# Driverless diesel tool carrier with an inter-row hoe

**Who needs it**
- Vegetable and beet growers, and contractors who hoe for them, short of drivers in the weeding season.
- They repair machines themselves, with a welder, a drill and spanners.
- Volume: 50 a year.

**Field work**
- Six crop rows per pass, 610 mm apart, up to 200 mm tall. Wheels run only between rows.
- Hoe every gap, wheel tracks included, at least 40 mm deep. Hold that depth over ridges of 40 mm and hollows of 100 mm.
- A hidden stone must not wreck the hoe.
- Work driverless at up to 5 km/h; at least 8 km/h under hand control.
- 48 hours between fills.
- Slopes up to 10°. All wheels stay down when one climbs 200 mm.

**Other tools**
- Three-point hitch, ISO 730 category 2: lower pins 28 mm, 825 mm between shoulders; top pin 25.5 mm, 610 mm higher.
- Lift 1,200 kg, centred 610 mm behind the lower pins.
- Pick up tools whose lower pins stand 250 mm above the ground.
- At least one free pair of half-inch ISO 7241-A oil couplers with the hoe on.
- The carrier's own electrics run on 12 V.

**Size and mass**
- Through a 5.5 m gateway and under a 2.4 m shed door.
- Turn within a circle of 7 m.
- At most 2,910 kg dry, hoe included, to spare the soil.

**Safety**
- Stop before reaching a person standing ahead at working speed, and stop on contact.
- Stop buttons within reach on both sides, front and rear.
- Stop functions to performance level d.

**Environment and care**
- Dust, mud, rain, and crop debris.
- Daily checks and filter changes without lifting gear.

**Design reasoning**

## What the field asks

Six rows at 610 mm put the wheels about 3,660 mm apart; I take a track of 3,650. The hoe needs seven units, and the outer two loosen the wheel tracks.

With fuel, oil and a 1,200 kg tool the machine weighs about 4.35 t. Hoeing up 10° at 3.5 t needs 6.0 kN for the slope, 3.4 for rolling and 7 for seven units at 1 kN: 16.4 kN.

## Where 1,200 kg can hang

| Layout | Result |
|---|---|
| Compact body, tool behind the rear axle | With the load 1.1 m behind a 1.48 m wheelbase, 1,200 × 1.1 / 1.48 = 890 kg leaves the steered wheels |
| Two side modules, rigidly joined | A 200 mm bump under one wheel lifts another, or twists the beam by 7.8° at about 300 MPa in shear |
| Two side modules, one beam, one pivot | Load between the axles, wheels follow the ground: chosen |

The lower pins stand at x = 1,070 and the load at 1,680, ahead of the rear axle at 1,880. Engine, pumps and oil go left; fuel goes right.

## A beam that is also a pivot and a hose duct

The beam is S355 tube, 177.8 × 12.5. The right end is bolted; the left turns ±10° on a hollow spigot, which lets a wheel rise 1,480 × sin 10° = 257 mm.

Half the weight of tool, hitch and beam, over the distance from wheel to hitch tower, bends it by 8.3 kN × 1.39 m = 11.5 kNm. The load also twists it by 11.8 × 1.06 = 12.5 kNm. Doubled for bumps, that is 126 MPa combined, away from holes. The hitch's hoses leave through the beam's front at mid-height, where bending hardly adds to the shear of 55 MPa: the hole's edge sees about 4 × 55 = 220 MPa. In the beam's top it would see about 360, and S355 yields at 355.

Side forces of 13.6 kN at the left wheels put 13.3 kNm on the pivot. Its bronze bushes, 205 apart between centres, see about 65 kN each from that moment, or 8 MPa on 130 × 60.

Only the right module resists the twist, so its rear wheel carries about 1.6 t and its front wheel keeps about 0.44 t. The inner sills therefore get a 20 mm bottom flange from wheel to wheel.

## Legs beside the tyre

Legs stand outside the tyres and pass over the neighbouring row, 262 mm above the ground. Only 29 mm lies between a front tyre and its leg's top plate, so gussets don't fit. At 1.5 t and a side force of 0.6 of that, the plate bears 14.7 × (0.6 × 0.867 + 0.2) = 10.6 kNm. At 296 × 35 that is 175 MPa in S355. Rear legs have room for gussets and use 25 mm.

## Turning without tearing the headland

Fixed wheels would scrub sideways. Steering all four adds two slewing rings and cylinders. Two steered front wheels, toed in by 39°, already turn the machine about its rear axle's middle, in a 6.1 m circle. Each leg turns 45° inward and 90° outward, without a tie rod.

## Power across a moving joint

A drive shaft would have to cross the pivot and follow the steered legs. Hoses can do both, and the hitch needs oil anyway. A 53 kW diesel drives one 28 cm³ pump per side and a gear pump.

| Axis | Needs | Gives |
|---|---|---|
| Each wheel | 16.4 kN × 0.41 / 4 = 1.7 kNm | 1.9 kNm at 300 bar |
| Steering, standing | 0.6 × 14.7 kN × 0.113 = 1.0 kNm | 24 kN on a 57 mm lever, 1.4 kNm |
| Hitch | 11.8 kN × 0.687 = 8.1 kNm at the balls | 65 kN on 325 mm, 21 kNm |
| Rear boom | 130 kg allowed at 0.6 m, 0.8 kNm | 2.0 kNm |

Wheel motors bring their own bearings and spring-applied brakes. Holding valves lock the cylinders.

## A hoe that gives way to stones

Each unit rides on its gauge wheel and on parallel links, with 146 mm of travel down and 55 up. Tine holes set 25 or 50 mm of depth. An M8 bolt, 86 mm from the tine's pivot, shears at about 18 kN: 1.54 kNm, or about 3 kN at a front share. The tine then swings back. The rear toolbar lifts on its own boom.

## What fifty a year can be made from

Castings would need patterns for each large piece. Plate and tube need only programs and jigs, and the owner can weld them.

| Pieces | Material | Process and what it asks |
|---|---|---|
| Chassis trays | S235, 8 mm | Laser, two folds at R10, taps after welding |
| Seats, leg plates and tops, hitch plates | S355, 15–35 mm | Laser or plasma; ring seats milled and pin holes reamed after welding |
| Beam, hoe frame | S355 tube | Sawn, square or mitred |
| Cover frames | S235 tube | Sawn, drilled for rivet nuts |
| Spigot, sleeve, stubs | S355 | Turned from hollow bar |
| Pins | 42CrMo4 | Turned, induction-hardened |
| Pivot bushes | Phosphor bronze | Turned, pressed, greased |
| Tanks | S235, 3 mm | Laser, folded, welded |
| Covers | DC01, 2 mm | Laser, folded, powder-coated |
| Tines, shares | Wear steel 450 HB | Laser; share edges ground |

Engine, pumps, motors, slewing rings, cylinders, valves, tyres, sensors and controllers are bought.

## Thirteen lines through an 80 mm bore

Hoses and looms cross through the spigot and the beam, whose free length takes the twist. A manifold under each deck feeds that side. Front-wheel lines hang in a loop on a bail behind the wheel, so steering doesn't stretch them.

## Seeing and stopping

Foam bumpers lead the covers by about 150 mm. A laser scanner has a 2.5 m stop field; stopping from 5 km/h is estimated at 0.44 m. Between the wheels it sees a body 300 mm high only from 650 mm ahead of the foam, so a second one under the bumper looks 43° down and sees it from 30 to 640 mm. Buttons, foam and scanners act through a safety controller and paired relays, which close the brakes.

## Build and service

1. Weld and coat the chassis, then fit rings, legs, steering and wheels.
2. Fit engine, tanks, cabinet and covers.
3. Bolt the beam to the right module, slide in the left spigot and close its keepers.
4. Add mast, hitch and lines, then the hoe.

Caps swing 100° and doors lift off. Each steering arm is reamed with its stub, so a spare comes with its leg or is reamed to it.

## Check against the brief

| Target | Verdict |
|---|---|
| Six rows, 200 mm crop | Met; 262 mm at the legs leaves 62 for the tyres' flex and sinking, and the tyres run 140 mm clear of the rows |
| All gaps, 40 mm deep | Seven units and a 50 mm setting; penetration in hard soil to be tested |
| Ridges 40, hollows 100 mm | Travel met, 55 and 146; depth over short ridges to be tested, as the gauge wheel runs 440 mm ahead of the tine |
| Stones | Shear force to be tested |
| 5 and 8 km/h | Met by oil flow; 9.8 km/h |
| 48 h | Probably **missed**; 290 usable litres allow 6.0 l/h. Hoeing on the level takes 10.4 kN × 1.39 m/s = 14.4 kW at the wheels, so about 21 kW from the engine and 6 l/h, before fan and generator. Consumption has to be measured, and the tank enlarged to suit |
| 10° slope | 18.5 kN against 16.4; grip to be tested |
| 200 mm under one wheel | Met; 257 |
| Category 2 hitch, 1,200 kg | Hitch sizes and lift met. Carrying it uphill and over bumps is **missed**, as the right front wheel is light: heavy tools need weights on the deck behind the right front cap. Their mass is to be worked out, and the carrying tested |
| Pins at 250 mm | Reach met; the hooks must dip under the balls, whose radius is 28. The forks' outer holes lie 110 mm below the inner ones, and there the hooks' seats go down to 213: 250 − 213 = 37. At 100 mm it would be only 24. From 213 they lift to 862. Coupling with 9 mm to spare is to be tested |
| Free coupler pair, 12 V | Met; two pairs free |
| 5.5 m gate, 2.4 m door | Met; 4.89 and 2.16 m |
| 7 m circle | Met; 6.1 m |
| 2,910 kg dry | **Missed**; about 3,200 kg, 10 % over. No cheap cut saves 290 kg: would the buyer accept this weight, and that of the side and rear scanners still to come? |
| Stop buttons | Met; one on each outer side, front and rear, about 1.2 m up |
| Person ahead, contact, level d | To be tested. The foam gives 120 mm, enough to stop from 2 km/h (85 mm) but not from 5 (440), so the scanner must slow the machine first, and that function needs level d too. The level is still to be worked out to ISO 13849-1 |
| Weather and dirt | To be tested |
| Care without lifting gear | Met for filters and daily checks; a door to lift off weighs about 21 kg |

Weak spots:
- The foam's underside is 915 mm up, so low bodies depend on the scanners. Whether crop sets off the steeply aimed one over hollows is to be tested.
- No safety sensor watches the sides or rear. Turning and reversing need their own risk assessment, and safety scanners that cover both sides and the tool's rear.
- The stress at the edge of the beam's hose outlet is worked out as for a flat plate; strain has to be measured there when a bump doubles the load of a 1,200 kg tool.
- The middle one of the beam's three drain holes is in its underside between the hitch towers, where bending is as great as on top: its edge sees about 360 MPa too, and may yield. It must be left out; the two near the beam's ends drain it as the machine tips on slopes.
- The pivot's 0.8 mm end play depends on plate thickness, so the keepers' spacers must be milled to suit the sleeve's collar and the thrust washer.
- The front bumper's four screws spread over 3 m, and their 6.6 mm holes leave only 0.3 mm each way; all but one must become slots.

The model that follows has no side and rear scanners, weights for heavy tools or larger fuel tank yet, and it still has the middle drain hole and round holes for the bumper's screws. These changes and the buyer's answer on weight hold up its release.

design.py (build123d, millimetres) builds the pieces and their assembly, and ends with product, the parts list, where each made piece names the folder of its shop programs. Its other words: bodies: what moves as one, the first standing still; joins: how the copies of a body hold; joints: a tree, each at 0 in the pose drawn; flexible: thin and springy; stops: copies that meet at the end of a range; loops: pins that close a linkage; rolls: how it runs on the floor; cables: drawn only; order: each copy with the way it comes from, and how far; show: about six seconds of the product at work; along: threaded on before the wire is fixed; digs: goes into the ground; carries: the load of its use; yearly: how many are made in a year; spec: the ratings, loads, sizes and flows of such a product; drives: what moves each axis; tools: tool points with their payload; tolerances: datums, sizes and fits that matter, by piece. Part 1 of 6:

FILE: design.py
"""X runs rearward from the modules' front faces, y to the robot's right, z up from the floor.
In a module, v runs inward from its centre line and z up from its deck; s is -1 on the left and 1 on the right."""

import math
from collections import defaultdict

from build123d import *


LEFT, RIGHT = SIDES = (-1, 1)
SIDE_NAME = {LEFT: "left", RIGHT: "right"}
CLEAR = {3: 3.4, 5: 5.5, 6: 6.6, 8: 9, 10: 11, 12: 13.5, 16: 17.5, 20: 22}  # clearance holes, ISO 273
PITCH = {3: 0.5, 5: 0.8, 6: 1, 8: 1.25, 10: 1.5, 12: 1.75, 16: 2, 20: 2.5}
RIVET_D, RIVET_HOLE = 4, 4.1
RIVET_NUT = {6: (9, 12, 14), 8: (11, 14, 16)}  # hole, countersunk head, and length as set
CRUSH_SLEEVE, CRUSH_PLAY = {8: (14, 2.5), 12: (20, 3), 16: (25, 4)}, 0.1  # tube that is welded into a hollow section, round a bolt
SLIP = 0.5  # play of a cut hole on the tube that is welded into it

# Running gear
TRACK, FRONT_X, REAR_X = 3650, 400, 1880
TYRE_R, TYRE_W, LUG_H, LUGS, RIM_R, RIM_W = 410, 320, 32, 16, 203, 254
STUD_PCD, STUDS, HUB_PILOT, DISC_Z, DISC_T = 140, 5, 94, 20, 8  # the rim's face: 5 x M16x1.5 on 140
STUD_HOLE, NUT_SEAT, WHEEL_NUT_H = 18.5, 26, 18  # each nut's 90 degree cone sits in a bare countersink of the disc
LEG_Y, LEG_W, LEG_DEPTH, LEG_FOOT, LEG_WALL, LEG_BEND, LEG_LAND = 190, 280, 130, 140, 6, 8, 8
THICK, HEAVY, STOUT, MEDIUM, LIGHT = 25, 20, 15, 10, 8  # plate thicknesses
MOTOR_PILOT, MOTOR_PCD, MOTOR_SCREWS, MOTOR_FLANGE = 150, 236, 6, 18
HOSE_Y, HOSE_WINDOW, HOSE_ENTRY, UNDER = 265, 86, 390, -68  # where the motor's hoses run in a leg, and under the deck
STIRRUP_T, STIRRUP_WAY, STIRRUP_SCREWS, WIDE_WASHER = 12, (82, 58), [(k * 41, 46) for k in SIDES], (18, 6.4, 1.6)
BAIL_D, BAIL_BEND, BAIL_X, BAIL_Z, LOOP_BOW = 12, 30, 860, -274, 230  # carries a front motor's hoses above the tyre
LEG_CLAMPS = [(k * 60, z) for k in SIDES for z in (-100, 120)]  # tooling holes
MOTOR_PORT, STAGGER = 66, 18  # the ports stand in two rows, so that a spanner turns each fitting
MOTOR_LINES = ((19, 235, -STAGGER), (19, 257, STAGGER), (12, 275, -STAGGER), (8, 290, STAGGER), (6, 300, -STAGGER))  # A, B, drain, brake and sensor: d, y and row
LEG_HATCH, LEG_COVER_Z, LEG_COVER_SCREWS = (-100, 100, 20, 215), (-40, 240), [(245, z) for z in (-15, 215)]
REAR_BOLTS, REAR_DOWELS = [(x, y) for x in (-85, 85) for y in (-100, 10, 120)], [(k * 120, -45) for k in SIDES]
GUSSET_X, GUSSET_H = 135, 44
FRONT_TOP_T, RING_SINK = 35, (20, 13)

# Chassis
MODULE_L, MODULE_W, MODULE_Y, DECK_Z = 2300, 700, 2015, 1070
HALF_W = MODULE_W / 2
INNER_Y, WHEEL_V = MODULE_Y - HALF_W, MODULE_Y - TRACK / 2
CHASSIS_X, CHASSIS_H, TRAY_T, TRAY_BEND = 110, 150, 8, 10
SEAT_TOP = HEAVY - CHASSIS_H
FRONT_SEAT, REAR_SEAT, ANCHOR_RIB = (225, 880), (1700, 2060), 1130
RIBS = (FRONT_SEAT[0] - MEDIUM, REAR_SEAT[0] - MEDIUM, REAR_SEAT[1])
SILL_FLANGE_L, SILL_FLANGE_W = RIBS[1] - ANCHOR_RIB - HEAVY, 50
RIB_WINDOWS = ((-310, -190), (-150, 60), (205, 315))
RAIL_D, RAIL_WALL, RAIL_BEND, RAIL_Z, RAIL_END, RAIL_SLEEVE = 33.7, 2.6, 85, -105, 2285, 34
CARRIER = (40, 30, 4)
RAIL_STAND = CARRIER[0] + RAIL_SLEEVE / 2
SIDE_CARRIER, FRONT_CARRIER, RAIL_SCREWS_X, RAIL_SCREW_V = (150, 2260), 305, (300, 1230, 2160), 200
LASHING_X, LASHING_DROP, LASHING_R, LASHING_HOLE = 2245, 45, 40, 40

# Steering
RING_OD, RING_ID, RING_H, RING_OUTER_PCD, RING_INNER_PCD, RING_SCREWS = 300, 160, 40, 272, 196, 8
RING_RECESS, RING_FACING = 3, 1  # the ring's seats are milled so deep into the chassis and into the leg
RACE_R = (RING_OD + RING_ID) / 4
FACING_R = RACE_R + 2
SEAT_CLAMPS, TOP_CLAMPS = [(x, v) for x in (245, 640) for v in (5, 315)], [(k * 120, y) for k in SIDES for y in (-70, 130)]  # tooling holes
STUB_D, STUB_BORE, STUB_SPIGOT, STUB_H, STUB_PCD, STUB_SCREWS, STUB_TAP = 140, 70, 110, 81, 104, 6, 24
STUB_PILOT = RING_ID - 0.2
ARM_DOWEL_D, ARM_DOWELS = 16, 3
ARM_DOWEL_SEAT = ARM_DOWEL_D - 0.04  # arm and stub are reamed together to this size, which keeps the dowels; the arm's holes are then opened to H7
STEER_ARM, STEER_IN, STEER_OUT, ANCHOR = 150, 45, 90, (1060, 130)
REAR_LEG_H = DECK_Z - CHASSIS_H - TYRE_R
RING_Z = RING_RECESS - RING_H - CHASSIS_H
FRONT_LEG_H = DECK_Z + RING_Z + RING_FACING - TYRE_R
ARM_TOP = RING_Z + RING_FACING + STUB_H + THICK
EYE_D, EYE_L, EYE_FLANGE, WASHER_D, WASHER_T, DOWEL_D, DOWEL_L, SENSOR_L = 30, 30.6, 4, 64, 5, 10, 40, 71
EYE_PIN_D = EYE_D - 0.1
BRIDGE_T, BRIDGE_SCREWS = 6, [(-115, 25), (115, 25)]

# Beam and pivot
BEAM_X, BEAM_Z, BEAM_D, BEAM_WALL, BEAM_WAY = 620, 975, 177.8, 12.5, 80
BEAM_HOLE, TAIL_D = 180, 148  # the raw tube may be 179.6 outside and 148.5 inside (EN 10210); a root run closes the plates' gap underneath, and the jig centres the sleeve
FLANGE_L, FLANGE_H, BOLT_NEAR, BOLT_FAR, BOLT_ROWS = 460, 194, 135, 195, (-10, 42)
BEAM_DOWELS = [(k * (BOLT_NEAR + BOLT_FAR) / 2, sum(BOLT_ROWS) / 2) for k in SIDES]
SPIGOT_D, SPIGOT_HEAD, SPIGOT_L, SPIGOT_FILLET, WELD_BEVEL = 130, 160, 275, 3, 6
SLEEVE_L, SLEEVE_TAIL, COLLAR_D, COLLAR_T, THRUST_T = 350, 25, 210, 15.2, 4
NEAR_BUSH, FAR_BUSH, BUSH_L, FAR_BUSH_END = 150, 144, 60, 265
NIPPLE_Y, BUSH_SCREWS = 165, ((35, NEAR_BUSH), (235, FAR_BUSH))  # greases the room between the bushes; a set screw locks each
PIVOT_SWING, PEG_R, PEG_D, PEG_L, PEG_TAP, BUFFER_D, BUFFER_L, STOP_ARM_Y = 10, 270, 55, 85, 28, 69, 75, 60
SLEEVE_Y = -INNER_Y + HEAVY + THRUST_T
BEAM_FROM, BEAM_TO = SLEEVE_Y + SLEEVE_L, INNER_Y - HEAVY
OUTLET_Y, OUTLET_D, EDGE_WAY = 200, 50, (-20, 125)  # the hitch's hoses leave the beam, and the cables of safety edges and scanner pass the towers
OUTLET_SQUEEZE = 1.6  # the outlet's grommet is so much larger than its hole
DRAIN_D, DRAINS_Y = 10, (BEAM_FROM + 45, 300, BEAM_TO - 45)  # in the beam's underside
BUMPER, BUMPER_HALF, STRUT_Y, EDGE_SCREWS = (40, 40, 3), 1650, 900, (-1500, -500, 500, 1500)
BUMPER_X, BUMPER_Z = CHASSIS_X - RAIL_STAND, DECK_Z + RAIL_Z
EDGE_H, EDGE_RAIL, EDGE_FOAM = 100, 10, 175  # the safety edges: foam on an aluminium rail
SCANNER_TILT, SCANNER_KNEE, SCANNER_DROP, SCANNER_SCREWS = 15, -40, 105, (-70, 70)  # it hangs under the bumper, behind the foam's travel, and looks so far down
LOW_SCANNER = (-400, 43)  # y and tilt of a second one, for the strip next to the foam; so far aside, neither blocks the other's view

# Hitch: ISO 730 category 2
SHOULDER_SPAN, BALL_D, BALL_W, HITCH_HEIGHT, LOWER_PIN_D, BALL_BORE, TOP_PIN_D = 825, 56, 45, 610, 28, 28.7, 25.5
HITCH_SPAN = SHOULDER_SPAN + BALL_W  # between the balls' centres
HITCH, ARM_PIVOT, TOWER_PIN, MAST_PIN = (1070, 590), (400, 740), (755, 1615), (520, 1490)
LOW_MAST_PIN = (560, 1270)  # for long rigid tools: from here the links converge ahead, and lifting raises the tail
LIFT_DOWN, LIFT_UP, ARM_T, ARM_ROD_PIN, ARM_TUBE, ARM_TUBE_AT, BALL_SHANK = -20, 37, 25, (460, 25), (60.3, 5), (575, 0), 70
FORK_STEP = 110  # each lift rod's fork has two holes: the hooks go from 370 to 1023 in the inner, and from 213 to 862 in the outer, for low tools; the rods then clear the beam by 8
TOP_BALL_W, TOP_BALL_BORE, MAST_BOSS_D = 51, 25.7, 50
ARM_L = math.dist(HITCH, ARM_PIVOT)
ARM_ANGLE = math.degrees(math.atan2(HITCH[1] - ARM_PIVOT[1], HITCH[0] - ARM_PIVOT[0]))
PIN_HOLE, PIN_D, PIN_HEAD, PIN_TAIL, SPRING_PIN, PIN_COLLAR, TOP_PIN_HOLE = 25, 24.8, 8, 24, 8, 45, 25.8
CENTRE_HOLE = (2.6, 4.5)  # radius and depth of a 60 degree centre
TOWER_GAP, LUG_GAP, BOSS_D, BOSS_L, BUSH_D, ARM_BUSH_L, ARM_BUSH_FLANGE = 80, 52, 60, 70, 32, 32, (39, 3.5)
LONG_GRIP, SHORT_GRIP = TOWER_GAP + 2 * STOUT, LUG_GAP + 2 * STOUT
MAST_PIN_TIP = 4  # the mast pin stands so far out of the right plate, toward the hitch valve
BULKHEAD_X, BULKHEAD_Z, VALVE_Z = 660, (1085, 1400), 1290
VALVE_SCREWS = [(y, z) for y in (-105, 105) for z in (-70, 70)]
COUPLERS = [(y, z) for y in (-60, 0, 60) for z in (0, 55)]

# Mast
MAST_X, MAST, MAST_FOOT, MAST_TOP, MAST_BOLTS = 420, (120, 80, 4), 1150, 1930, (1220, 1420)
WING_HALF, WING_W, WING_T, WING_DEEP, WING_TIP = 530, 200, 3, 160, 45
RECEIVER, RECEIVER_SCREWS = (220, 700, 95), [(x, y) for x in (-40, 40) for y in (-150, 150)]
CAMERA_Y, REAR_CAMERA, CAMERA_SCREWS = 470, (90, -55), (-20, 20)
WEB_WAY = (77, -45)  # the left camera's cable passes behind the post

# Covers
COVER_H, SKIN, COVER_BEND, CAP_BEND, SEAM = 830, 2, 10, 4, 1
FRONT_SEAM, DOOR_FROM, DOOR_TO, REAR_SEAM, DOOR_TOP = 135, 355, 1980, 2200, 792
DOOR_X, DOOR_L = (DOOR_FROM + DOOR_TO) / 2, DOOR_TO - DOOR_FROM - 2 * SEAM
UPRIGHT, TOP_RAIL, FRAME_H = (80, 40, 4), (40, 40, 3), 815
FRAME_V = HALF_W - SKIN - UPRIGHT[1] / 2
HOOP_SCREW, HOOP_SCREWS_Z, DOOR_SCREW, DOOR_SCREWS_Z = 20, (60, 410, 760), 23, (170, 620)
ROOF_SCREWS_X, ROOF_SCREW_Z = (-720, -240, 240, 720), 803
HINGES_Z, HINGE_RIVETS, LATCHES_Z, LATCH_RIVETS = (80, 310, 540, 770), (14, 15), (180, 525), (32, 12)
LEAF_T, HINGE_PIN, CAP_SWING = 2, 6, 100  # the pin stands so far off the cover
HANDLES, HANDLE, HANDLE_RIVET = ((370, 665), (-400, 125)), (120, 96), 53
LOUVRES, LOUVRE_Z, LOUVRE_PITCH, GRILLE = 25, 160, 24, (4, 14, 140, 44)
STOP_BUTTONS, PANEL_HOLE, CONTACT_L = ((242, 155), (2087, 115)), 22.5, 40
INTAKE, EXHAUST, FILLER, ROOF_SLOT = (465, 205), (910, 215), (1483, 84), (1220, -8)
STACK_D, STACK_WAY = 70, 180  # the engine's 3 degrees of rock move its stack and tail pipe by 41 in the roof, whose holes leave them 55 and 60
BOOT_T, BOOT_FLANGE, BOOT_RIVETS_PCD, BOOT_FOLD, BOOT_RISE = 2, 210, 196, 12, 10  # a boot shuts each hole
ANTENNAS, WHIP, PUCK, BEACON = ((2005, -130), (2005, 185)), (2005, 280), (2094, 49), (213, 250)
DISPLAY, BEZEL, BEZEL_T, SCREEN, SCREEN_Z, SWITCHES = (-15, 460), (245, 260), 3, (195, 130), 45, [(-49, -78), (49, -78)]
BEZEL_RIVETS = [(y, z) for y in (-113, 113) for z in (-120, 120)]
SCREEN_SCREWS = [(0, SCREEN_Z - 74), (0, SCREEN_Z + 74)]

# Under the covers
ENGINE_X, CRANK_Z, BLOCK_V, FAN_Z = 1000, 230, 150, 150
FEET = {"Front": (600, BLOCK_V), "Rear": (938, 205)}  # x, and the face that each screws to; engine and pumps balance at x = 785
MOUNT_V, MOUNT_H, MOUNT_SCREW, FOOT_W, FOOT_BOLT = 245, 45, 55, 84, (25, 175)
MOUNTS = [(x, k * MOUNT_V) for x, _ in FEET.values() for k in SIDES]
SAE4_PILOT, SAE4_PCD, SAE4_OD, SAE4_SCREWS, SAE_B_PILOT, SAE_B_SPAN, PUMP_SHAFT = 361.95, 381, 404, 12, 101.6, 146, 22.2
FLYWHEEL_DEPTH, FLYWHEEL_RECESS, COUPLING_PILOT, COUPLING_PCD = 62, 8, 263.5, 244.5  # flywheel SAE J620 size 8
VENTS, LOOP_PORTS, GEAR_PORT = ((0, -130), (0, 130)), (1222, 1264, 1316, 1358), 1435
TURBO, SOOT_FILTER, ELBOW, ELBOW_BEND = (560, 230, 500), (650, 1050, 190, 675, 190), (56, 3), 60  # inlet x, v, z; from, to, v, z, d
ELBOW_TOP, ELBOW_GRIP, CLAMP_BAND = 640, 25, 12  # the elbow goes so far onto each spigot
SHIELD_T, SHIELD_X, SHIELD_V, SHIELD_Z, SHIELD_SCREWS = 1, (620, 1060), (100, 297), (430, 782), (700, 1000)
SHIELD_WAY, SHIELD_CORNER = 92, 62  # its corner is folded off, so that the engine can rock 3 degrees under the top rail
SHROUD_D = 460  # that rock moves the fan by 18
COOLER_HALF, COOLER_H, SURROUND_X, COOLER_SCREWS = 265, 750, 208, [(x, v) for x in (160, 200) for v in (-280, 280)]
CLEANER, CLEANER_SCREWS, TAIL_PIPE, TAIL_L, TAIL_ANGLE, TAIL_FOOT = (445, 725), (-55, 55), (60.3, 2), 95, 55, 752
MANIFOLD_X, MANIFOLD_V, MANIFOLD_H = (1200, 1450), (-125, 90), 125
MANIFOLD_SCREWS = [(x, v) for x in (1225, 1425) for v in (-95, 60)]
TANK_T, TANK_BEND, TANK_LAND, TANK_FOOT, TANK_ARCH, TANK_GUSSET, NECK_D = 3, 4, 6, 30, 200, (120, 255), 60
HOSE_PORT, SUCTION_PORT, PORT_WALL, PORT_L, FITTING_L, COCK_L, SUCTION_X = 22, 33, 4, 18, 22, 50, 1640  # M22x1.5 and M33x2, ISO 9974
# A tank's bosses: what screws into each, and its v and z; drain: x and v
OIL_TANK = dict(x=1430, length=440, width=540, floor=410, height=365, drain=(1570, 195),  # 80 litres
                bosses=(("Oil fitting", -240, 690), ("Drain fitting", -190, 600), ("Drain fitting", -70, 600), ("Oil switch", 130, 600), ("Sight glass", 220, 715)))
FUEL_TANK = dict(x=770, length=1100, width=600, floor=90, height=500, drain=(1600, 120), bosses=(("Fuel fitting", 0, 125), ("Fuel fitting", 225, 555)))  # 310 litres under its air
OIL_NECK, FUEL_NECK, FILLER_PIPE, FILLER_L, FILLER_RISE, FILLER_AT = 70, 35, (60.3, 4), 270, 20, (-200, 545)  # the fuel filler opens just inside the right rear cap
SENDER_X, SENDER_L, SWITCH_L, DRAIN_WAY = 1320, 505, 30, 50
BREATHERS, BREATHER_H = [(830, -240), (1810, 240)], 70  # in opposite corners of the fuel tank's lid: up, down or across a slope, one is on the high side
DIP_L, DIP_BORE, BLEED_D = 20, 12, 0.8  # their tubes end so far under the lid, level with the top of the filler's hole: filling stops with 12 litres of air, 3.8 %, and 20 K take 5.2
TANK_SCREW_V, BAFFLES = 238, (370, 730)
OIL_FILTER, FUEL_FILTER, FILTER_SCREW, FILTER_PORT = (1095, -240), (600, -130), 65, 265
BATTERY, BATTERY_X, STRAP_T, STRAP_SCREW = (175, 353, 190), 1720, 3, 205
CABINET_X, CABINET_Z, CABINET, CABINET_T = DOOR_TO + UPRIGHT[0] / 2 + MEDIUM, 20, (150, 560, 700), 3
FIREWALL_X, BAY_SLOTS = DOOR_TO - UPRIGHT[0] / 2 - SKIN, [(2140, 40 * k) for k in range(-3, 4)]
HANGERS_Z, LID_BLOCK, GASKET, GASKET_SET = (240, 680), 20, (15, 6), 4
LID_SCREWS = [(k * (CABINET[1] + LID_BLOCK) / 2, z) for k in SIDES for z in (60, 370, 680)]
COMPUTER, CONTROLLER, SAFETY, FUSE_BOX, BOARD_AT = (-130, 560), (130, 330), (130, 640), (-150, 150), (-110, 340)
RADIO = (-130, 425)
UNIT_STUD, GLANDS, GLAND_D = 105, ((170, 110), (60, 110), (90, 520), (190, 520)), 50
PUMP_WAY, GEAR_WAY, FUEL_WAY, STOP_WAY, RETURN_WAY, SENSOR_WAY, BEACON_WAY = -280, -190, 205, (265, -288), (305, -240), (515, 296), (270, 296)  # through the deck
STEER_WAY_X, STEER_WAY_V, ARM_WAY_R, RAM_WAY_R = (305, 485, 1105), (5, 175, 275), 75, 45  # the deck's window over the steering, and its corners
FUEL_BAY = (1030, FUEL_WAY + 20)
LOOM_WAY, GROMMET_D, GROMMET_WALL = {LEFT: (1975, 170), RIGHT: (1945, -130)}, {"Small": 20, "Medium": 32, "Large": 64}, 4
GROMMETS = {LEFT: [("Small", SENSOR_WAY), ("Medium", STOP_WAY), ("Medium", RETURN_WAY), ("Large", LOOM_WAY[LEFT])],
            RIGHT: [("Small", SENSOR_WAY), ("Small", BEACON_WAY), ("Small", LOOM_WAY[RIGHT]), ("Medium", STOP_WAY)]}
BOARD_PLUGS = {"supply": (-58, -38), "front stop": (-22, -38), "rear stop": (12, -38), "controller": (50, -38), "loads": (36, 38), "safety": (-36, 38), "engine": (68, 22)}
BOARD, BOARD_CORNER, BOARD_HOLES, STANDOFF_H = (160, 100, 1.6), 3, [(x, y) for x in (-74, 74) for y in (-44, 44)], 12

# Hoe: the frame's sizes are from the lower hitch pins, the boom's from its pivot
TOOLBAR, FRONT_BAR, FRONT_BAR_HALF, ROW_PITCH = (60, 60, 5), (145, 110), 1300, 610
FRAME_Y, FRAME_TUBE, CROSS_TUBE, SPAR, STRUT = 370, (60, 60, 4), (60, 60, 6), (60, 80, 4), (40, 60, 4)
BOOM_PIVOT, SPAR_START, SPAR_OVER, STRUT_Z, STRUT_TO, RAM_PIN_X = (1190, 355), (175, 600), 45, 385, 1010, 235
SPAR_L = math.dist(BOOM_PIVOT, SPAR_START)
SPAR_ANGLE = math.degrees(math.atan2(SPAR_START[1] - BOOM_PIVOT[1], BOOM_PIVOT[0] - SPAR_START[0]))
YOKE, YOKE_HALF, YOKE_RISE, STRUT_MITRE = (1100, 290), 190, 30, 55
YOKE_GUSSET, YOKE_GUSSET_T, SPLICE_STRAP = ((20, 12, 34), (80, 62, 50)), 6, (76, 25, LIGHT)  # the gusset's two rounds, from the yoke's mitre
BOOM_UP, BOOM_GAP, BOOM_TUBE, HORN_PIN, REAR_BAR = 70, 62, (355, -230), (195, 50), (350, -360)
SLEEVE_BAR, SLEEVE_HALF, EXTENSION, SPLICE, SPLICE_L, SPLICE_BOLTS = (70, 70, 4), 1270, (970, 1890), (60, 50, 4), 360, (1020, 1130)
CLAMP_Y, U_BOLT_D, NUT_WAY = 64, 12, 28
EXTENSION_RISE = (SLEEVE_BAR[1] - TOOLBAR[1]) / 2 - SLEEVE_BAR[2]  # its bolts draw it up against the sleeve's top wall

# Hoe unit, from the middle of its toolbar
LINK, LINK_L, LINK_OVER, LINK_ANGLE, LINK_PIVOTS, LINK_BUSH_D = (50, 40, 4), 325, 24, 10, ((100, -5), (100, -135)), 24
UNIT_DOWN, UNIT_UP, STOP_PIN_D, UNIT_GAP, LINK_BUSH_BORE, LINK_HOLE = -26, 10, 16, 60, 18, 12.5
LINK_BUSH_L, LINK_BUSH_FLANGE, LINK_SLEEVE_L = 24, (30, 4), 59.2  # raw tube and paint leave the sleeve room between the plates, and the link 0.5 to 1.7 of end play on it
JAW_PLAY, U_BOLT_Y = 1.5, 15  # the head's jaws take a painted bar of 60.6
TAIL, TAIL_X, TAIL_Z, TAIL_SLOTS, TAIL_SLOT, TAIL_HOLES = (60, 50, 4), (105, 740), -260, (605, 690), (54, 26), (560, 650)
GAUGE_X, GAUGE_R, GAUGE_W, STEM_T = 25, 140, 80, 12
TINE_X, TINE, TINE_DEPTHS, TINE_TOE = 465, (45, 12), (0, 25, 50), 85
SOCKET, SOCKET_Z, SHEAR_HOLE = (-30, 50, MEDIUM), 43, 8.2  # from, to and thickness; its bolts lie so far above and below the tail's middle
TINE_WAYS = ((TINE_X + 23, 134), (TINE_X + 65, 218))  # middle and length of a slot in the tail's top and one in its bottom: the tine can swing back 60 degrees
TINE_WAY_Y = (TINE[1] - TAIL_SLOT[1]) / 2 + SOCKET[2]
TONGUE_L, TONGUE_SLOT = 90, SOCKET[2] + SLIP  # the socket's tongue runs forward between the carrier plates, in a slot of its own
TONGUE_WAY = (TINE_X + SOCKET[0] - TONGUE_L / 2, TONGUE_L + TONGUE_SLOT, (TINE[1] - TONGUE_SLOT) / 2 + SOCKET[2])  # that slot's middle, length and y
SHARE, SHARE_REACH, SHARE_TILT, SHARE_BEVEL, SHARE_HOLE, SHARE_SINK = (220, 360, LIGHT), 185, 2, 35, 12, 22.5
SHARE_BOLTS, SHOE_T = ((-110, 0), (-40, -32), (-40, 32)), MEDIUM
TINE_FOOT = SHARE_REACH * math.sin(math.radians(SHARE_TILT)) + (SHARE[2] + SHOE_T) * math.cos(math.radians(SHARE_TILT))
FRONT_BAR_Z, REAR_BAR_Z = HITCH[1] + FRONT_BAR[1], HITCH[1] + BOOM_PIVOT[1] + REAR_BAR[1] + EXTENSION_RISE


# ---------------------------------------------------------------- sketches and plain solids

def polar(r, angle, centre=(0, 0)):
    return centre[0] + r * math.cos(math.radians(angle)), centre[1] + r * math.sin(math.radians(angle))


def ring_of(pcd, count, start=0):
    return [polar(pcd / 2, start + 360 * k / count) for k in range(count)]


def turned(point, angle, centre=(0, 0)):
    """The point turned about the origin, then moved to centre."""
    return polar(math.hypot(*point), math.degrees(math.atan2(point[1], point[0])) + angle, centre)


def outline(*corners):
    """A face through corners (x, y); a third number is a radius, or a chamfer if it is negative."""
    with BuildSketch() as sketch:
        Polygon(*[c[:2] for c in corners], align=None)
        for x, y, size in (c for c in corners if len(c) > 2):
            corner = sketch.vertices().sort_by_distance((x, y, 0))[0]
            fillet(corner, size) if size > 0 else chamfer(corner, -size)
    return sketch.sketch


def round_about(*discs):
    """The face that a string stretched round discs (x, y, r) encloses; they are listed anticlockwise."""
    runs = []
    for a, b in zip(discs, discs[1:] + discs[:1]):
        normal = math.degrees(math.atan2(b[1] - a[1], b[0] - a[0]) - math.acos((a[2] - b[2]) / math.dist(a[:2], b[:2])))
        runs.append((Vector(polar(a[2], normal, a)), Vector(polar(b[2], normal, b))))
    with BuildSketch() as sketch:
        with BuildLine():
            for (start, end), (following, _) in zip(runs, runs[1:] + runs[:1]):
                Line(start, end)
                TangentArc(end, following, tangent=end - start)
        make_face()
    return sketch.sketch


def folded(points, t, r):
    """The section of sheet that is folded square: points run along one face, and the metal lies to their right."""
    ways = [(Vector(b) - Vector(a)).normalized() for a, b in zip(points, points[1:])]
    near, far = [], []
    for k, point in enumerate(points):
        before, after = ways[max(k - 1, 0)], ways[min(k, len(ways) - 1)]
        turn = before.cross(after).Z
        other = Vector(point) + (before + after).cross(Vector(0, 0, t)) / (1 + before.dot(after))
        near.append((*point, r + t * (turn < 0)) if turn else point)
        far.append((other.X, other.Y, r + t * (turn > 0)) if turn else (other.X, other.Y))
    return outline(*near, *far[::-1])


def box_section(w, h, wall):
    """Hollow section to EN 10219."""
    with BuildSketch() as sketch:
        RectangleRounded(w, h, 2 * wall)
        RectangleRounded(w - 2 * wall, h - 2 * wall, wall, mode=Mode.SUBTRACT)
    return sketch.sketch


def tube_section(d, wall):
    with BuildSketch() as sketch:
        Circle(d / 2)
        Circle(d / 2 - wall, mode=Mode.SUBTRACT)
    return sketch.sketch


def circles(d, spots):
    with BuildSketch() as sketch:
        with Locations(*[tuple(spot) for spot in spots]):
            Circle(d / 2)
    return sketch.sketch


def hung_on(size, centre=(0, 0), play=SLIP):
    """A hole with play for a round or square tube; the plate hangs on the tube's top while it is welded."""
    with BuildSketch() as sketch:
        with Locations((centre[0], centre[1] - play / 2)):
            RectangleRounded(size[0] + play, size[1] + play, 2 * size[2] - 2) if isinstance(size, tuple) else Circle((size + play) / 2)
    return sketch.sketch


def window(x0, x1, y0, y1, r):
    return outline((x0, y0, r), (x1, y0, r), (x1, y1, r), (x0, y1, r))


def rod(d, start, end):
    way = Vector(end) - Vector(start)
    return Solid.make_cylinder(d / 2, way.length, Plane(start, z_dir=way))


def block(x0, x1, y0, y1, z0, z1, r=0):
    solid = Solid.make_box(x1 - x0, y1 - y0, z1 - z0, Plane((x0, y0, z0)))
    return solid.fillet(r, solid.edges()) if r else solid


def side_plane(y=0):
    """Seen from the left: x and z as they are, at that y. Its normal is -y."""
    return Plane.XZ.offset(-y)


# ---------------------------------------------------------------- linkages

def steer_pin(angle):
    """Where the cylinder holds the steering arm (x, v), with the wheel turned outward by angle."""
    return polar(STEER_ARM, angle - 90 - (STEER_OUT - STEER_IN) / 2, (FRONT_X, WHEEL_V))


def lift_pin(angle):
    return turned(ARM_ROD_PIN, ARM_ANGLE + angle, ARM_PIVOT)


def on_hoe(point):
    return HITCH[0] + point[0], HITCH[1] + point[1]


def horn_pin(angle):
    return turned(HORN_PIN, angle, on_hoe(BOOM_PIVOT))


def stop_pin():
    """One pin between a unit's links stops the upper one going down and the lower one going up."""
    (x, upper), (_, lower) = LINK_PIVOTS
    down, up = math.radians(-LINK_ANGLE - UNIT_DOWN), math.radians(LINK_ANGLE + UNIT_UP)
    stand = (LINK[1] + STOP_PIN_D) / 2
    reach = (upper - lower - stand / math.cos(down) - stand / math.cos(up)) / (math.tan(down) + math.tan(up))
    return x + reach, upper - reach * math.tan(down) - stand / math.cos(down)


TOP_PIN, RAM_PIN = on_hoe((0, HITCH_HEIGHT)), on_hoe((RAM_PIN_X, HITCH_HEIGHT))
LINK_ENDS = [polar(LINK_L, LINK_ANGLE, pivot) for pivot in LINK_PIVOTS]
# Cylinders: bore, rod, barrel length, pin, eye width; and pin to pin when closed, as drawn and open
STEER_RAM = dict(bore=50, rod=28, barrel=440, pin=EYE_D, eye=30, spans=[math.dist(ANCHOR, steer_pin(a)) for a in (STEER_OUT, 0, -STEER_IN)])
LIFT_RAM = dict(bore=63, rod=32, barrel=555, pin=PIN_HOLE, eye=TOWER_GAP - 1, spans=[math.dist(TOWER_PIN, lift_pin(a)) for a in (LIFT_UP, 0, LIFT_DOWN)])
BOOM_RAM = dict(bore=50, rod=28, barrel=690, pin=PIN_HOLE, eye=LUG_GAP - 1, spans=[math.dist(RAM_PIN, horn_pin(a)) for a in (BOOM_UP, 0, 0)])
RAM_WALL, RAM_BASE, PISTON_L, RAM_PORTS, RAM_VALVE = 5, 45, 30, (110, 145, 80), 28  # two hoses, and the sensor's plug


# ---------------------------------------------------------------- chassis

def tank_screws(tank):
    return [(x, v) for x in (tank["x"] - TANK_T - TANK_FOOT, tank["x"] + tank["length"] + TANK_T + TANK_FOOT) for v in (-TANK_SCREW_V, TANK_SCREW_V)]


def filter_screws(place):
    return [(place[0] + k * FILTER_SCREW, place[1]) for k in SIDES]


def mount_screws(place):
    return [(place[0] + k * MOUNT_SCREW, place[1]) for k in SIDES]


def beam_bolts(*columns):
    return [(k * x, z) for k in SIDES for x in columns for z in BOLT_ROWS]


def steering_window(s):
    """Over the steering arm and its cylinder. The left one ends in a bay, where the fuel hoses rise"""
    (front, step, rear), (outer, inner, widest), (bay_x, bay_v) = STEER_WAY_X, STEER_WAY_V, FUEL_BAY
    end = [(rear, bay_v), (bay_x, bay_v), (bay_x - (bay_v - inner), inner)] if s == LEFT else [(rear, inner)]
    along_ram = [(x, v, RAM_WAY_R) for x, v in ((front, outer), (rear, outer), *end)]
    return outline(*along_ram, (step, inner, 20), (step, widest, ARM_WAY_R), (front, widest, ARM_WAY_R))


def make_tray(s):
    """Deck and sills of a module, in one fold. What stands on the deck screws into it"""
    tapped = tank_screws(FUEL_TANK) + filter_screws(FUEL_FILTER)
    if s == LEFT:
        tapped = tank_screws(OIL_TANK) + filter_screws(OIL_FILTER) + COOLER_SCREWS + [spot for mount in MOUNTS for spot in mount_screws(mount)]
        tapped += [(BATTERY_X, k * STRAP_SCREW) for k in SIDES]
    with BuildPart() as tray:
        section = folded([(-HALF_W, -CHASSIS_H), (-HALF_W, 0), (HALF_W, 0), (HALF_W, -CHASSIS_H)], TRAY_T, TRAY_BEND)
        extrude(Plane.YZ.offset(CHASSIS_X + LIGHT) * section, MODULE_L - CHASSIS_X - 2 * LIGHT, dir=(1, 0, 0))
        with BuildSketch():
            add(steering_window(s))
            add(circles(8, tapped))
            add(circles(6, [(FRONT_X + x, WHEEL_V + v) for x, v in BRIDGE_SCREWS]))
            add(circles(CLEAR[8], MANIFOLD_SCREWS))
            add([circles(GROMMET_D[size], [spot]) for size, spot in GROMMETS[s]])
            if s == LEFT:
                add(window(LOOP_PORTS[0] - 20, LOOP_PORTS[-1] + 20, PUMP_WAY - 17, PUMP_WAY + 23, 15))
                add(window(GEAR_PORT - 60, GEAR_PORT + 20, GEAR_WAY - 15, GEAR_WAY + 17, 15))
                with Locations(*BAY_SLOTS):  # fresh air for the cabinet
                    SlotOverall(100, 12)
                add(window(480, 880, -170, -40, 20))  # the cooling air leaves downward
            else:
                add(window(BEAM_X - 50, BEAM_X, FUEL_WAY, FUEL_WAY + 85, 20))
                add(circles(DRAIN_WAY, [FUEL_TANK["drain"]]))
        extrude(amount=-TRAY_T, mode=Mode.SUBTRACT)
        with BuildSketch(side_plane(HALF_W)):
            with Locations((BEAM_X, BEAM_Z - DECK_Z)):
                Circle(BEAM_WAY / 2)
            add(circles(CLEAR[20], [(BEAM_X + x, BEAM_Z - DECK_Z + z) for x, z in beam_bolts(BOLT_NEAR, BOLT_FAR)]))
            add(circles(DOWEL_D + 2, [(BEAM_X + x, BEAM_Z - DECK_Z + z) for x, z in BEAM_DOWELS]))
        extrude(amount=TRAY_T, mode=Mode.SUBTRACT)
        if s == RIGHT:
            mirror(about=Plane.XZ, mode=Mode.REPLACE)
    return tray.part


def make_chassis_end():
    corner = TRAY_T + TRAY_BEND
    with BuildPart() as end:
        with BuildSketch(Plane.YZ):
            add(outline((-HALF_W, -CHASSIS_H), (HALF_W, -CHASSIS_H), (HALF_W, 0, corner), (-HALF_W, 0, corner)))
        extrude(amount=LIGHT)
    return end.part


def make_rib(t):
    """With windows for the hoses; the heavy one takes the steering cylinder's thrust and a hose stirrup"""
    half = HALF_W - TRAY_T
    with BuildPart() as rib:
        with BuildSketch(Plane.YZ):
            add(outline((-half, -CHASSIS_H), (half, -CHASSIS_H), (half, -TRAY_T, -12), (-half, -TRAY_T, -12)))
            for v0, v1 in RIB_WINDOWS:
                add(window(v0, v1, SEAT_TOP + 4, -35, 15), mode=Mode.SUBTRACT)
            if t == HEAVY:
                add(circles(6, [(WHEEL_V - HOSE_Y + v, UNDER + z) for v, z in STIRRUP_SCREWS]), mode=Mode.SUBTRACT)
        extrude(amount=t / 2, both=True)
    return rib.part


def make_front_seat(s):
    """The slewing ring screws into its recess from below; its tongue is the inner sill's flange behind the beam, and ties the foot of the anchor rib"""
    (x0, x1), half, v0 = FRONT_SEAT, HALF_W - TRAY_T, ANCHOR[1] - 80
    with BuildPart() as seat:
        with BuildSketch():
            add(outline((x0, -half), (x1, -half), (x1, v0, 30), (ANCHOR_RIB, v0), (ANCHOR_RIB, half), (x0, half)))
            add([circles(WASHER_D + 6, [ANCHOR]), circles(CLEAR[6], SEAT_CLAMPS)], mode=Mode.SUBTRACT)
            with Locations((FRONT_X, WHEEL_V)):
                Circle(RING_ID / 2, mode=Mode.SUBTRACT)
                with PolarLocations(RING_OUTER_PCD / 2, RING_SCREWS, 180 / RING_SCREWS):
                    Circle(6, mode=Mode.SUBTRACT)
            add(window(310, 770, -270, -30, 40), mode=Mode.SUBTRACT)
        extrude(amount=HEAVY)
        extrude(circles(RING_OD + 0.1, [(FRONT_X, WHEEL_V)]), RING_RECESS, mode=Mode.SUBTRACT)
        if s == RIGHT:
            mirror(about=Plane.XZ, mode=Mode.REPLACE)
    return seat.part


def make_rear_seat():
    """The rear leg screws to it from below; two dowels set the wheel's toe"""
    with BuildPart() as seat:
        with BuildSketch():
            with Locations((sum(REAR_SEAT) / 2, 0)):
                Rectangle(REAR_SEAT[1] - REAR_SEAT[0], MODULE_W - 2 * TRAY_T)
            add(circles(16, [(REAR_X + x, WHEEL_V - y) for x, y in REAR_BOLTS]), mode=Mode.SUBTRACT)
            add(circles(DOWEL_D, [(REAR_X + x, WHEEL_V - y) for x, y in REAR_DOWELS]), mode=Mode.SUBTRACT)
            with Locations((REAR_X, WHEEL_V - HOSE_Y)):
                RectangleRounded(HOSE_WINDOW, HOSE_WINDOW, 12, mode=Mode.SUBTRACT)
        extrude(amount=HEAVY / 2, both=True)
    return seat.part


def make_sill_flange():
    """Flat bar along the inner sill's foot, from rib to rib: with the two seats it gives the sill a flange from wheel to wheel"""
    with BuildPart() as flange:
        with BuildSketch():
            Rectangle(SILL_FLANGE_L, SILL_FLANGE_W)
        extrude(amount=HEAVY / 2, both=True)
    return flange.part


def make_beam_pad():
    """Takes the beam's bolts and a dowel inside the sill"""
    span, level = BOLT_FAR - BOLT_NEAR, BEAM_Z - DECK_Z
    with BuildPart() as pad:
        with BuildSketch(side_plane()):
            add(outline((-span, SEAT_TOP), (span, SEAT_TOP), (span, -TRAY_T - TRAY_BEND - 6, 10), (-span, -TRAY_T - TRAY_BEND - 6, 10)))
            add(circles(20, [(k * span / 2, level + z) for k in SIDES for z in BOLT_ROWS]), mode=Mode.SUBTRACT)
            add(circles(DOWEL_D, [(0, level + BEAM_DOWELS[0][1])]), mode=Mode.SUBTRACT)
        extrude(amount=HEAVY / 2, both=True)
    return pad.part


def make_anchor_lug():
    """Holds the steering cylinder's barrel"""
    reach = ANCHOR_RIB - ANCHOR[0]
    with BuildPart() as lug:
        with BuildSketch():
            add(round_about((0, 0, WASHER_D / 2), (reach - 4, -56, 4), (reach - 4, 56, 4)))
            Circle(EYE_D / 2, mode=Mode.SUBTRACT)
        extrude(amount=-THICK)
    return lug.part


def make_lashing_eye():
    """Welded inside the inner sill, at the rear."""
    with BuildPart() as eye:
        with BuildSketch(side_plane()):
            add(outline((-LASHING_R, 70), (-LASHING_R, -LASHING_DROP - LASHING_R, LASHING_R - 1), (LASHING_R, -LASHING_DROP - LASHING_R, LASHING_R - 1), (LASHING_R, 70)))
            add(circles(LASHING_HOLE, [(0, -LASHING_DROP)]), mode=Mode.SUBTRACT)
        extrude(amount=STOUT / 2, both=True)
    return eye.part


BAIL_V, BAIL_TOP = HALF_W - TRAY_T - BAIL_D / 2, -CHASSIS_H


def make_hose_bail():
    """Hangs under the front seat, from sill to sill behind the wheel; the hoses' loop slides on it as the wheel steers"""
    with BuildPart() as bail:
        with BuildLine(Plane.YZ) as path:
            FilletPolyline((-BAIL_V, BAIL_TOP), (-BAIL_V, BAIL_Z), (BAIL_V, BAIL_Z), (BAIL_V, BAIL_TOP), radius=BAIL_BEND)
        sweep(Plane.XY.offset(BAIL_TOP) * circles(BAIL_D, [(0, -BAIL_V)]), path.line)
    return bail.part


def sink_nuts(d, spots, way):
    """Countersunk holes for rivet nuts, in the wall that faces way of the piece being built; what they hold lies flat on that wall."""
    hole, head, _ = RIVET_NUT[d]
    with Locations(*[Plane(spot, z_dir=way) for spot in spots]):
        CounterSinkHole(hole / 2, head / 2, depth=6, counter_sink_angle=90)


def make_upright():
    """Post of the cover frame. Drilled for the rivet nuts of hoop, door and cabinet so that one post fits every corner"""
    with BuildPart() as post:
        extrude(box_section(*UPRIGHT), FRAME_H)
        for k in SIDES:
            sink_nuts(6, [(-HOOP_SCREW, k * UPRIGHT[1] / 2, z) for z in HOOP_SCREWS_Z], (0, k, 0))
            sink_nuts(8, [(DOOR_SCREW, k * UPRIGHT[1] / 2, z) for z in DOOR_SCREWS_Z], (0, k, 0))
        sink_nuts(8, [(-UPRIGHT[0] / 2, 0, z) for z in HANGERS_Z], (-1, 0, 0))
    return post.part


def make_top_rail():
    """Carries the roof"""
    with BuildPart() as rail:
        extrude(Plane.YZ * box_section(*TOP_RAIL), (DOOR_TO - DOOR_FROM - UPRIGHT[0]) / 2, both=True)
        level = ROOF_SCREW_Z - FRAME_H + TOP_RAIL[1] / 2
        sink_nuts(6, [(x, -TOP_RAIL[0] / 2, level) for x in ROOF_SCREWS_X], (0, -1, 0))
    return rail.part


def make_cross_rail():
    """Ties the posts under the roof"""
    with BuildPart() as rail:
        extrude(side_plane() * box_section(*TOP_RAIL), FRAME_V - UPRIGHT[1] / 2, both=True)
    return rail.part


def make_side_carrier():
    with BuildPart() as carrier:
        extrude(Plane.YZ.offset(SIDE_CARRIER[0]) * box_section(*CARRIER), SIDE_CARRIER[1] - SIDE_CARRIER[0])
        sink_nuts(8, [(x, -CARRIER[0] / 2, 0) for x in RAIL_SCREWS_X], (0, -1, 0))
    return carrier.part


def make_front_carrier():
    with BuildPart() as carrier:
        extrude(side_plane() * box_section(*CARRIER), FRONT_CARRIER, both=True)
        sink_nuts(8, [(-CARRIER[0] / 2, k * RAIL_SCREW_V, 0) for k in SIDES], (-1, 0, 0))
    return carrier.part


def crush_hole(d):
    return CRUSH_SLEEVE[d][0] + CRUSH_PLAY


def make_crush_sleeve(d, length):
    """Carries the bolt's clamping force across a hollow section"""
    with BuildPart() as sleeve:
        extrude(tube_section(*CRUSH_SLEEVE[d]), length / 2, both=True)
    return sleeve.part


RAIL_V, RAIL_TIP = -HALF_W - RAIL_STAND, HALF_W - 10


def make_guard_rail():
    """The red rail along a module's side and round its front. Turned over, it fits the other side."""
    with BuildPart() as rail:
        with BuildLine() as path:
            FilletPolyline((RAIL_END, RAIL_V), (BUMPER_X, RAIL_V), (BUMPER_X, RAIL_TIP), radius=RAIL_BEND)
        sweep(Plane.YZ.offset(RAIL_END) * Pos(RAIL_V, 0) * tube_section(RAIL_D, RAIL_WALL), path.line)
        extrude(side_plane(RAIL_V) * circles(crush_hole(8), [(x, 0) for x in RAIL_SCREWS_X]), RAIL_D, both=True, mode=Mode.SUBTRACT)
        extrude(Plane.YZ.offset(BUMPER_X) * circles(crush_hole(8), [(k * RAIL_SCREW_V, 0) for k in SIDES]), RAIL_D, both=True, mode=Mode.SUBTRACT)
    return rail.part


# ---------------------------------------------------------------- legs and steering; a leg's origin is the wheel's middle, y outward

def under_top(height):
    return height - (FRONT_TOP_T if height == FRONT_LEG_H else THICK)


def make_leg_plate(height):
    half = LEG_W / 2 + LEG_LAND
    with BuildPart() as plate:
        with BuildSketch():
            add(outline((-half, -half, 20), (half, -half, 20), (half, under_top(height)), (-half, under_top(height))))
            Circle(MOTOR_PILOT / 2, mode=Mode.SUBTRACT)
            add(circles(CLEAR[6], LEG_CLAMPS), mode=Mode.SUBTRACT)
            with PolarLocations(MOTOR_PCD / 2, MOTOR_SCREWS, 30):
                Circle(6, mode=Mode.SUBTRACT)
        extrude(amount=-HEAVY)
    return plate.part

LEG_BACK = LEG_Y + HEAVY + LEG_DEPTH


def make_leg_channel(height):
    """Shields the motor's ports, which a spanner reaches through its hatch. The front one has windows for the hoses."""
    y0, tapped = LEG_Y + HEAVY, list(LEG_COVER_SCREWS)
    with BuildPart() as channel:
        section = folded([(-LEG_W / 2, y0), (-LEG_W / 2, LEG_BACK), (LEG_W / 2, LEG_BACK), (LEG_W / 2, y0)], LEG_WALL, LEG_BEND)
        extrude(Plane.XY.offset(-LEG_FOOT) * section, LEG_FOOT + under_top(height), dir=(0, 0, 1))
        extrude(side_plane(LEG_BACK) * window(*LEG_HATCH, 30), LEG_WALL, mode=Mode.SUBTRACT)
        if height == FRONT_LEG_H:
            extrude(Plane.YZ * window(HOSE_Y - HOSE_WINDOW / 2, HOSE_Y + HOSE_WINDOW / 2, HOSE_ENTRY - 32, HOSE_ENTRY + 32, 8), LEG_W, both=True, mode=Mode.SUBTRACT)
            tapped += [(HOSE_Y + y, HOSE_ENTRY - z) for y, z in STIRRUP_SCREWS]
        extrude(Plane.YZ * circles(6, tapped), LEG_W, both=True, mode=Mode.SUBTRACT)
    return channel.part


def make_leg_cover():
    """Shuts the hatch. It is folded a little open, and its screws draw it onto the channel; that play isn't drawn"""
    half, y0, (z0, z1) = LEG_W / 2, LEG_COVER_SCREWS[0][0] - 20, LEG_COVER_Z
    with BuildPart() as cover:
        section = folded([(half, y0), (half, LEG_BACK + SLIP), (-half, LEG_BACK + SLIP), (-half, y0)], SKIN, CAP_BEND)
        extrude(Plane.XY.offset(z0) * section, z1 - z0, dir=(0, 0, 1))
        extrude(Plane.YZ * circles(CLEAR[6], LEG_COVER_SCREWS), LEG_W, both=True, mode=Mode.SUBTRACT)
    return cover.part


def make_leg_top(steered):
    """The front one is faced round the stub for the slewing ring."""
    half, back = LEG_W / 2 + LEG_LAND, LEG_BACK + LEG_LAND
    nose = half - 8 if steered else 20
    with BuildPart() as top:
        with BuildSketch():
            add(outline((-half, -half, nose), (half, -half, nose), (half, back, 20), (-half, back, 20)))
            if steered:
                Circle(STUB_SPIGOT / 2, mode=Mode.SUBTRACT)
                add([circles(CLEAR[12], ring_of(RING_INNER_PCD, RING_SCREWS)), circles(CLEAR[6], TOP_CLAMPS)], mode=Mode.SUBTRACT)
            else:
                add([circles(CLEAR[16], REAR_BOLTS), circles(DOWEL_D, REAR_DOWELS)], mode=Mode.SUBTRACT)
                with Locations((0, HOSE_Y)):
                    RectangleRounded(HOSE_WINDOW, HOSE_WINDOW, 12, mode=Mode.SUBTRACT)
        extrude(amount=-(FRONT_TOP_T if steered else THICK))
        if steered:
            extrude(Plane.XY.offset(-FRONT_TOP_T) * circles(RING_SINK[0], ring_of(RING_INNER_PCD, RING_SCREWS)), RING_SINK[1], mode=Mode.SUBTRACT)
            extrude(tube_section(2 * FACING_R, FACING_R - STUB_PILOT / 2), -RING_FACING, mode=Mode.SUBTRACT)
    return top.part


def make_leg_gusset():
    """On the rear legs only, where the tyre leaves room."""
    with BuildPart() as gusset:
        with BuildSketch(Plane.YZ):
            add(outline((0, 0), (0, -12), (LEG_Y - 70, -GUSSET_H, 40), (LEG_Y, -GUSSET_H), (LEG_Y, 0, -8)))
        extrude(amount=STOUT / 2, both=True)
    return gusset.part


def make_hose_stirrup():
    """Carries a front motor's five lines at either end of their loop, clear of the cut edges"""
    x, top = (size + 10 for size in STIRRUP_SCREWS[1])
    with BuildPart() as stirrup:
        with BuildSketch():
            add(window(-x, x, -STIRRUP_WAY[1] / 2 - 11, top, 6))
            RectangleRounded(*STIRRUP_WAY, 8, mode=Mode.SUBTRACT)
            add(circles(CLEAR[6], STIRRUP_SCREWS), mode=Mode.SUBTRACT)
        extrude(amount=STIRRUP_T / 2, both=True)
    return stirrup.part


def make_steering_stub():
    """Centres the slewing ring on the leg and carries the arm"""
    bore, spigot, pilot, foot = STUB_BORE / 2, (STUB_SPIGOT - SLIP) / 2, STUB_PILOT / 2, 11 - FRONT_TOP_T
    with BuildPart() as stub:
        with BuildSketch(Plane.XZ):
            add(outline((bore, foot), (spigot, foot, -1), (spigot, 0), (pilot, 0), (pilot, 12, -1), (STUB_D / 2, 12, 1), (STUB_D / 2, STUB_H, -1), (bore, STUB_H)))
        revolve(axis=Axis.Z)
        extrude(Plane.XY.offset(STUB_H) * circles(12, ring_of(STUB_PCD, STUB_SCREWS)), -STUB_TAP - 8, mode=Mode.SUBTRACT)
        floor = STUB_H - DOWEL_L / 2 - 2
        extrude(Plane.XY.offset(floor) * circles(ARM_DOWEL_SEAT, ring_of(STUB_PCD, ARM_DOWELS, 30)), STUB_H, mode=Mode.SUBTRACT)
        with Locations((0, 0, floor)), PolarLocations(STUB_PCD / 2, ARM_DOWELS, 30):
            Cone(0, ARM_DOWEL_SEAT / 2, 0.3 * ARM_DOWEL_SEAT, align=(Align.CENTER, Align.CENTER, Align.MAX), mode=Mode.SUBTRACT)  # the drill's point
    return stub.part


def make_steering_arm():
    """Countersunk, so that the rod can pass over it. Three dowels carry the torque, and the magnet screws into its middle"""
    with BuildPart() as arm:
        with BuildSketch():
            add(round_about((0, 0, STUB_D / 2), (STEER_ARM, 0, WASHER_D / 2)))
            add([circles(EYE_D, [(STEER_ARM, 0)]), circles(ARM_DOWEL_D, ring_of(STUB_PCD, ARM_DOWELS, 60))], mode=Mode.SUBTRACT)
            Circle(4, mode=Mode.SUBTRACT)
        extrude(amount=-THICK)
        with PolarLocations(STUB_PCD / 2, STUB_SCREWS, 30):
            CounterSinkHole(CLEAR[12] / 2, 13.5, counter_sink_angle=90)
    return arm.part


def make_eye_pin(stock=0):
    """Its spigot takes the cylinder's 41 kN. One screw draws its flange down, and another keeps the eye on; stock is left on the journal for grinding"""
    bore, r, flange, foot, top = 8, EYE_PIN_D / 2, EYE_D, 1 - THICK, EYE_FLANGE + EYE_L
    with BuildPart() as pin:
        with BuildSketch(Plane.XZ):
            add(outline((bore, foot), (r, foot, -1), (r, 0), (flange, 0), (flange, EYE_FLANGE), (r + stock, EYE_FLANGE), (r + stock, top, -1 - stock), (bore, top)))
        revolve(axis=Axis.Z)
    return pin.part


def make_end_washer():
    """On the eye pins and the stop peg"""
    with BuildPart() as washer:
        extrude(tube_section(WASHER_D, (WASHER_D - CLEAR[16]) / 2), WASHER_T)
    return washer.part


def make_sensor_bridge():
    """Holds the angle sensor over the steering axis"""
    with BuildPart() as bridge:
        with BuildSketch():
            add(outline((-128, 10, 5), (-25, -25, 20), (25, -25, 20), (128, 10, 5), (128, 40, 5), (-128, 40, 5)))
            add(circles(CLEAR[6], BRIDGE_SCREWS), mode=Mode.SUBTRACT)
            Circle(9, mode=Mode.SUBTRACT)
        extrude(amount=BRIDGE_T)
    return bridge.part


# ---------------------------------------------------------------- beam and pivot; the origin lies on the beam's axis

def make_beam():
    """Waxed inside after coating; what water gets in runs out of its drain holes"""
    with BuildPart() as beam:
        extrude(side_plane(BEAM_TO) * tube_section(BEAM_D, BEAM_WALL), BEAM_TO - BEAM_FROM)
        extrude(Plane.YZ * circles(OUTLET_D, [(OUTLET_Y, 0)]), -BEAM_D, mode=Mode.SUBTRACT)  # at mid-height, where bending hardly adds to the twist
        extrude(circles(DRAIN_D, [(0, y) for y in DRAINS_Y]), -BEAM_D, mode=Mode.SUBTRACT)
    return beam.part


def make_beam_flange():
    with BuildPart() as flange:
        with BuildSketch(side_plane()):
            RectangleRounded(FLANGE_L, FLANGE_H, 30)
            Circle(BEAM_WAY / 2, mode=Mode.SUBTRACT)
            add([circles(CLEAR[20], beam_bolts(BOLT_NEAR, BOLT_FAR)), circles(DOWEL_D, BEAM_DOWELS)], mode=Mode.SUBTRACT)
        extrude(amount=HEAVY)
    return flange.part


def make_pivot_bracket():
    """Bolted to the left sill; carries the spigot and the stop peg"""
    x, z = FLANGE_L / 2, FLANGE_H / 2
    with BuildPart() as bracket:
        with BuildSketch(side_plane()):
            add(outline((-x, -z, 30), (x, -z, 30), (PEG_R + 45, -30, 30), (PEG_R + 45, 30, 30), (x, z, 30), (-x, z, 30)))
            add(hung_on(SPIGOT_HEAD), mode=Mode.SUBTRACT)
            add([circles(CLEAR[20], beam_bolts(BOLT_NEAR, BOLT_FAR)), circles(DOWEL_D, BEAM_DOWELS)], mode=Mode.SUBTRACT)
            add(circles(PIN_HOLE, [(PEG_R, 0)]), mode=Mode.SUBTRACT)
        extrude(amount=-HEAVY)
    return bracket.part


def make_pivot_spigot():
    """Hollow for the hoses. Its head passes through the bracket and is welded in a groove on each face, ground flush"""
    bore, head, journal = BEAM_WAY / 2, SPIGOT_HEAD / 2, SPIGOT_D / 2 - 0.15
    with BuildPart() as spigot:
        with BuildSketch(Plane.XZ):
            add(outline((bore, -HEAVY, -3), (head, -HEAVY, -WELD_BEVEL), (head, 0, -WELD_BEVEL), (journal, 0, SPIGOT_FILLET), (journal, SPIGOT_L, -2), (bore, SPIGOT_L, -3)))
        revolve(axis=Axis.Z)
    return spigot.part


def make_stop_peg():
    step = (PIN_HOLE - SLIP) / 2
    with BuildPart() as peg:
        with BuildSketch(Plane.XZ):
            add(outline((0, -14), (step, -14, -1), (step, 0), (PEG_D / 2, 0), (PEG_D / 2, PEG_L, -2), (0, PEG_L)))
        revolve(axis=Axis.Z)
        extrude(Plane.XY.offset(PEG_L) * circles(16, [(0, 0)]), -PEG_TAP, mode=Mode.SUBTRACT)
    return peg.part


def make_pivot_sleeve(stock=0):
    """The beam's left end. The near bush's seat keeps stock until the stop arm is welded on; the far one lies 135 and 85 from the nearest seams. The tail backs the beam's"""
    tail, end, way = TAIL_D / 2, SLEEVE_L + SLEEVE_TAIL, SPIGOT_D / 2 + 2
    near, far, between = NEAR_BUSH / 2 - stock, FAR_BUSH / 2, FAR_BUSH / 2 + 1
    with BuildPart() as sleeve:
        with BuildSketch(Plane.XZ):
            add(outline((near, 0, -1 - stock), (COLLAR_D / 2, 0), (COLLAR_D / 2, COLLAR_T), (BEAM_D / 2, COLLAR_T, 1), (BEAM_D / 2, SLEEVE_L, -4),
                        (tail, SLEEVE_L), (tail, end, -1), (way, end), (way, FAR_BUSH_END), (far, FAR_BUSH_END),
                        (far, FAR_BUSH_END - BUSH_L), (between, FAR_BUSH_END - BUSH_L - 3), (between, BUSH_L), (near, BUSH_L)))
        revolve(axis=Axis.Z)
        extrude(Plane.YZ * circles(8, [(0, NIPPLE_Y), *((0, y) for y, _ in BUSH_SCREWS)]), BEAM_D, mode=Mode.SUBTRACT)
    return sleeve.part


def make_bush(d, bore, length):
    """Bronze, pressed into a seat of d. Its shaft has more play than the bore closes by"""
    outer = (d + 0.09) / 2
    with BuildPart() as bush:
        with BuildSketch(Plane.XZ):
            add(outline((bore / 2, 0), (outer, 0), (outer, length, -0.8), (bore / 2, length, -0.5)))
        revolve(axis=Axis.Z)
    return bush.part


def make_dry_bush(d, bore, length, flange=None):
    """Bought, self-lubricating, and drawn as pressed in; z = 0 lies on its seat's mouth"""
    outer, (rim, t) = d / 2 + 0.02, flange or (0, 0)
    start = [(bore / 2, -t, -0.5), (rim / 2, -t), (rim / 2, 0), (outer, 0)] if flange else [(bore / 2, 0, -0.5), (outer, 0)]
    return make_turned(*start, (outer, length - t, -0.8), (bore / 2, length - t, -0.5))


def make_thrust_washer():
    """Clears the spigot's fillet; the keepers' spacers centre it"""
    with BuildPart() as washer:
        extrude(tube_section(COLLAR_D, (COLLAR_D - SPIGOT_D) / 2 - SPIGOT_FILLET), THRUST_T)
    return washer.part


def make_keeper(d, t):
    """Spacer, liner and keeper have one outline, and differ in the hollow d that faces the sleeve"""
    with BuildPart() as keeper:
        with BuildSketch(side_plane()):
            add(outline((80, -62), (BOLT_NEAR + 32, -62, 15), (BOLT_NEAR + 32, 78, 15), (80, 78)))
            Circle(d / 2, mode=Mode.SUBTRACT)
            add(circles(CLEAR[20], [(BOLT_NEAR, z) for z in BOLT_ROWS]), mode=Mode.SUBTRACT)
        extrude(amount=t / 2, both=True)
    return keeper.part


def make_stop_arm():
    """The ends of its slot stop the module's swing"""
    with BuildPart() as arm:
        with BuildSketch(side_plane()):
            add(round_about((0, 0, BEAM_D / 2 + 25), (*polar(PEG_R, -PIVOT_SWING), 64), (*polar(PEG_R, PIVOT_SWING), 64)))
            add(hung_on(BEAM_D), mode=Mode.SUBTRACT)
            slack = math.degrees(1 / PEG_R)
            with BuildLine(mode=Mode.PRIVATE) as path:
                CenterArc((0, 0), PEG_R, slack - PIVOT_SWING, 2 * (PIVOT_SWING - slack))
            SlotArc(path.wire(), BUFFER_D + 2, mode=Mode.SUBTRACT)
            add(window(BOLT_NEAR - 23, BOLT_NEAR + 23, BOLT_ROWS[0] - 23, BOLT_ROWS[1] + 23, 20), mode=Mode.SUBTRACT)  # reaches the keeper's bolts
        extrude(amount=STOUT / 2, both=True)
    return arm.part


def from_beam(point):
    return point[0] - BEAM_X, point[1] - BEAM_Z
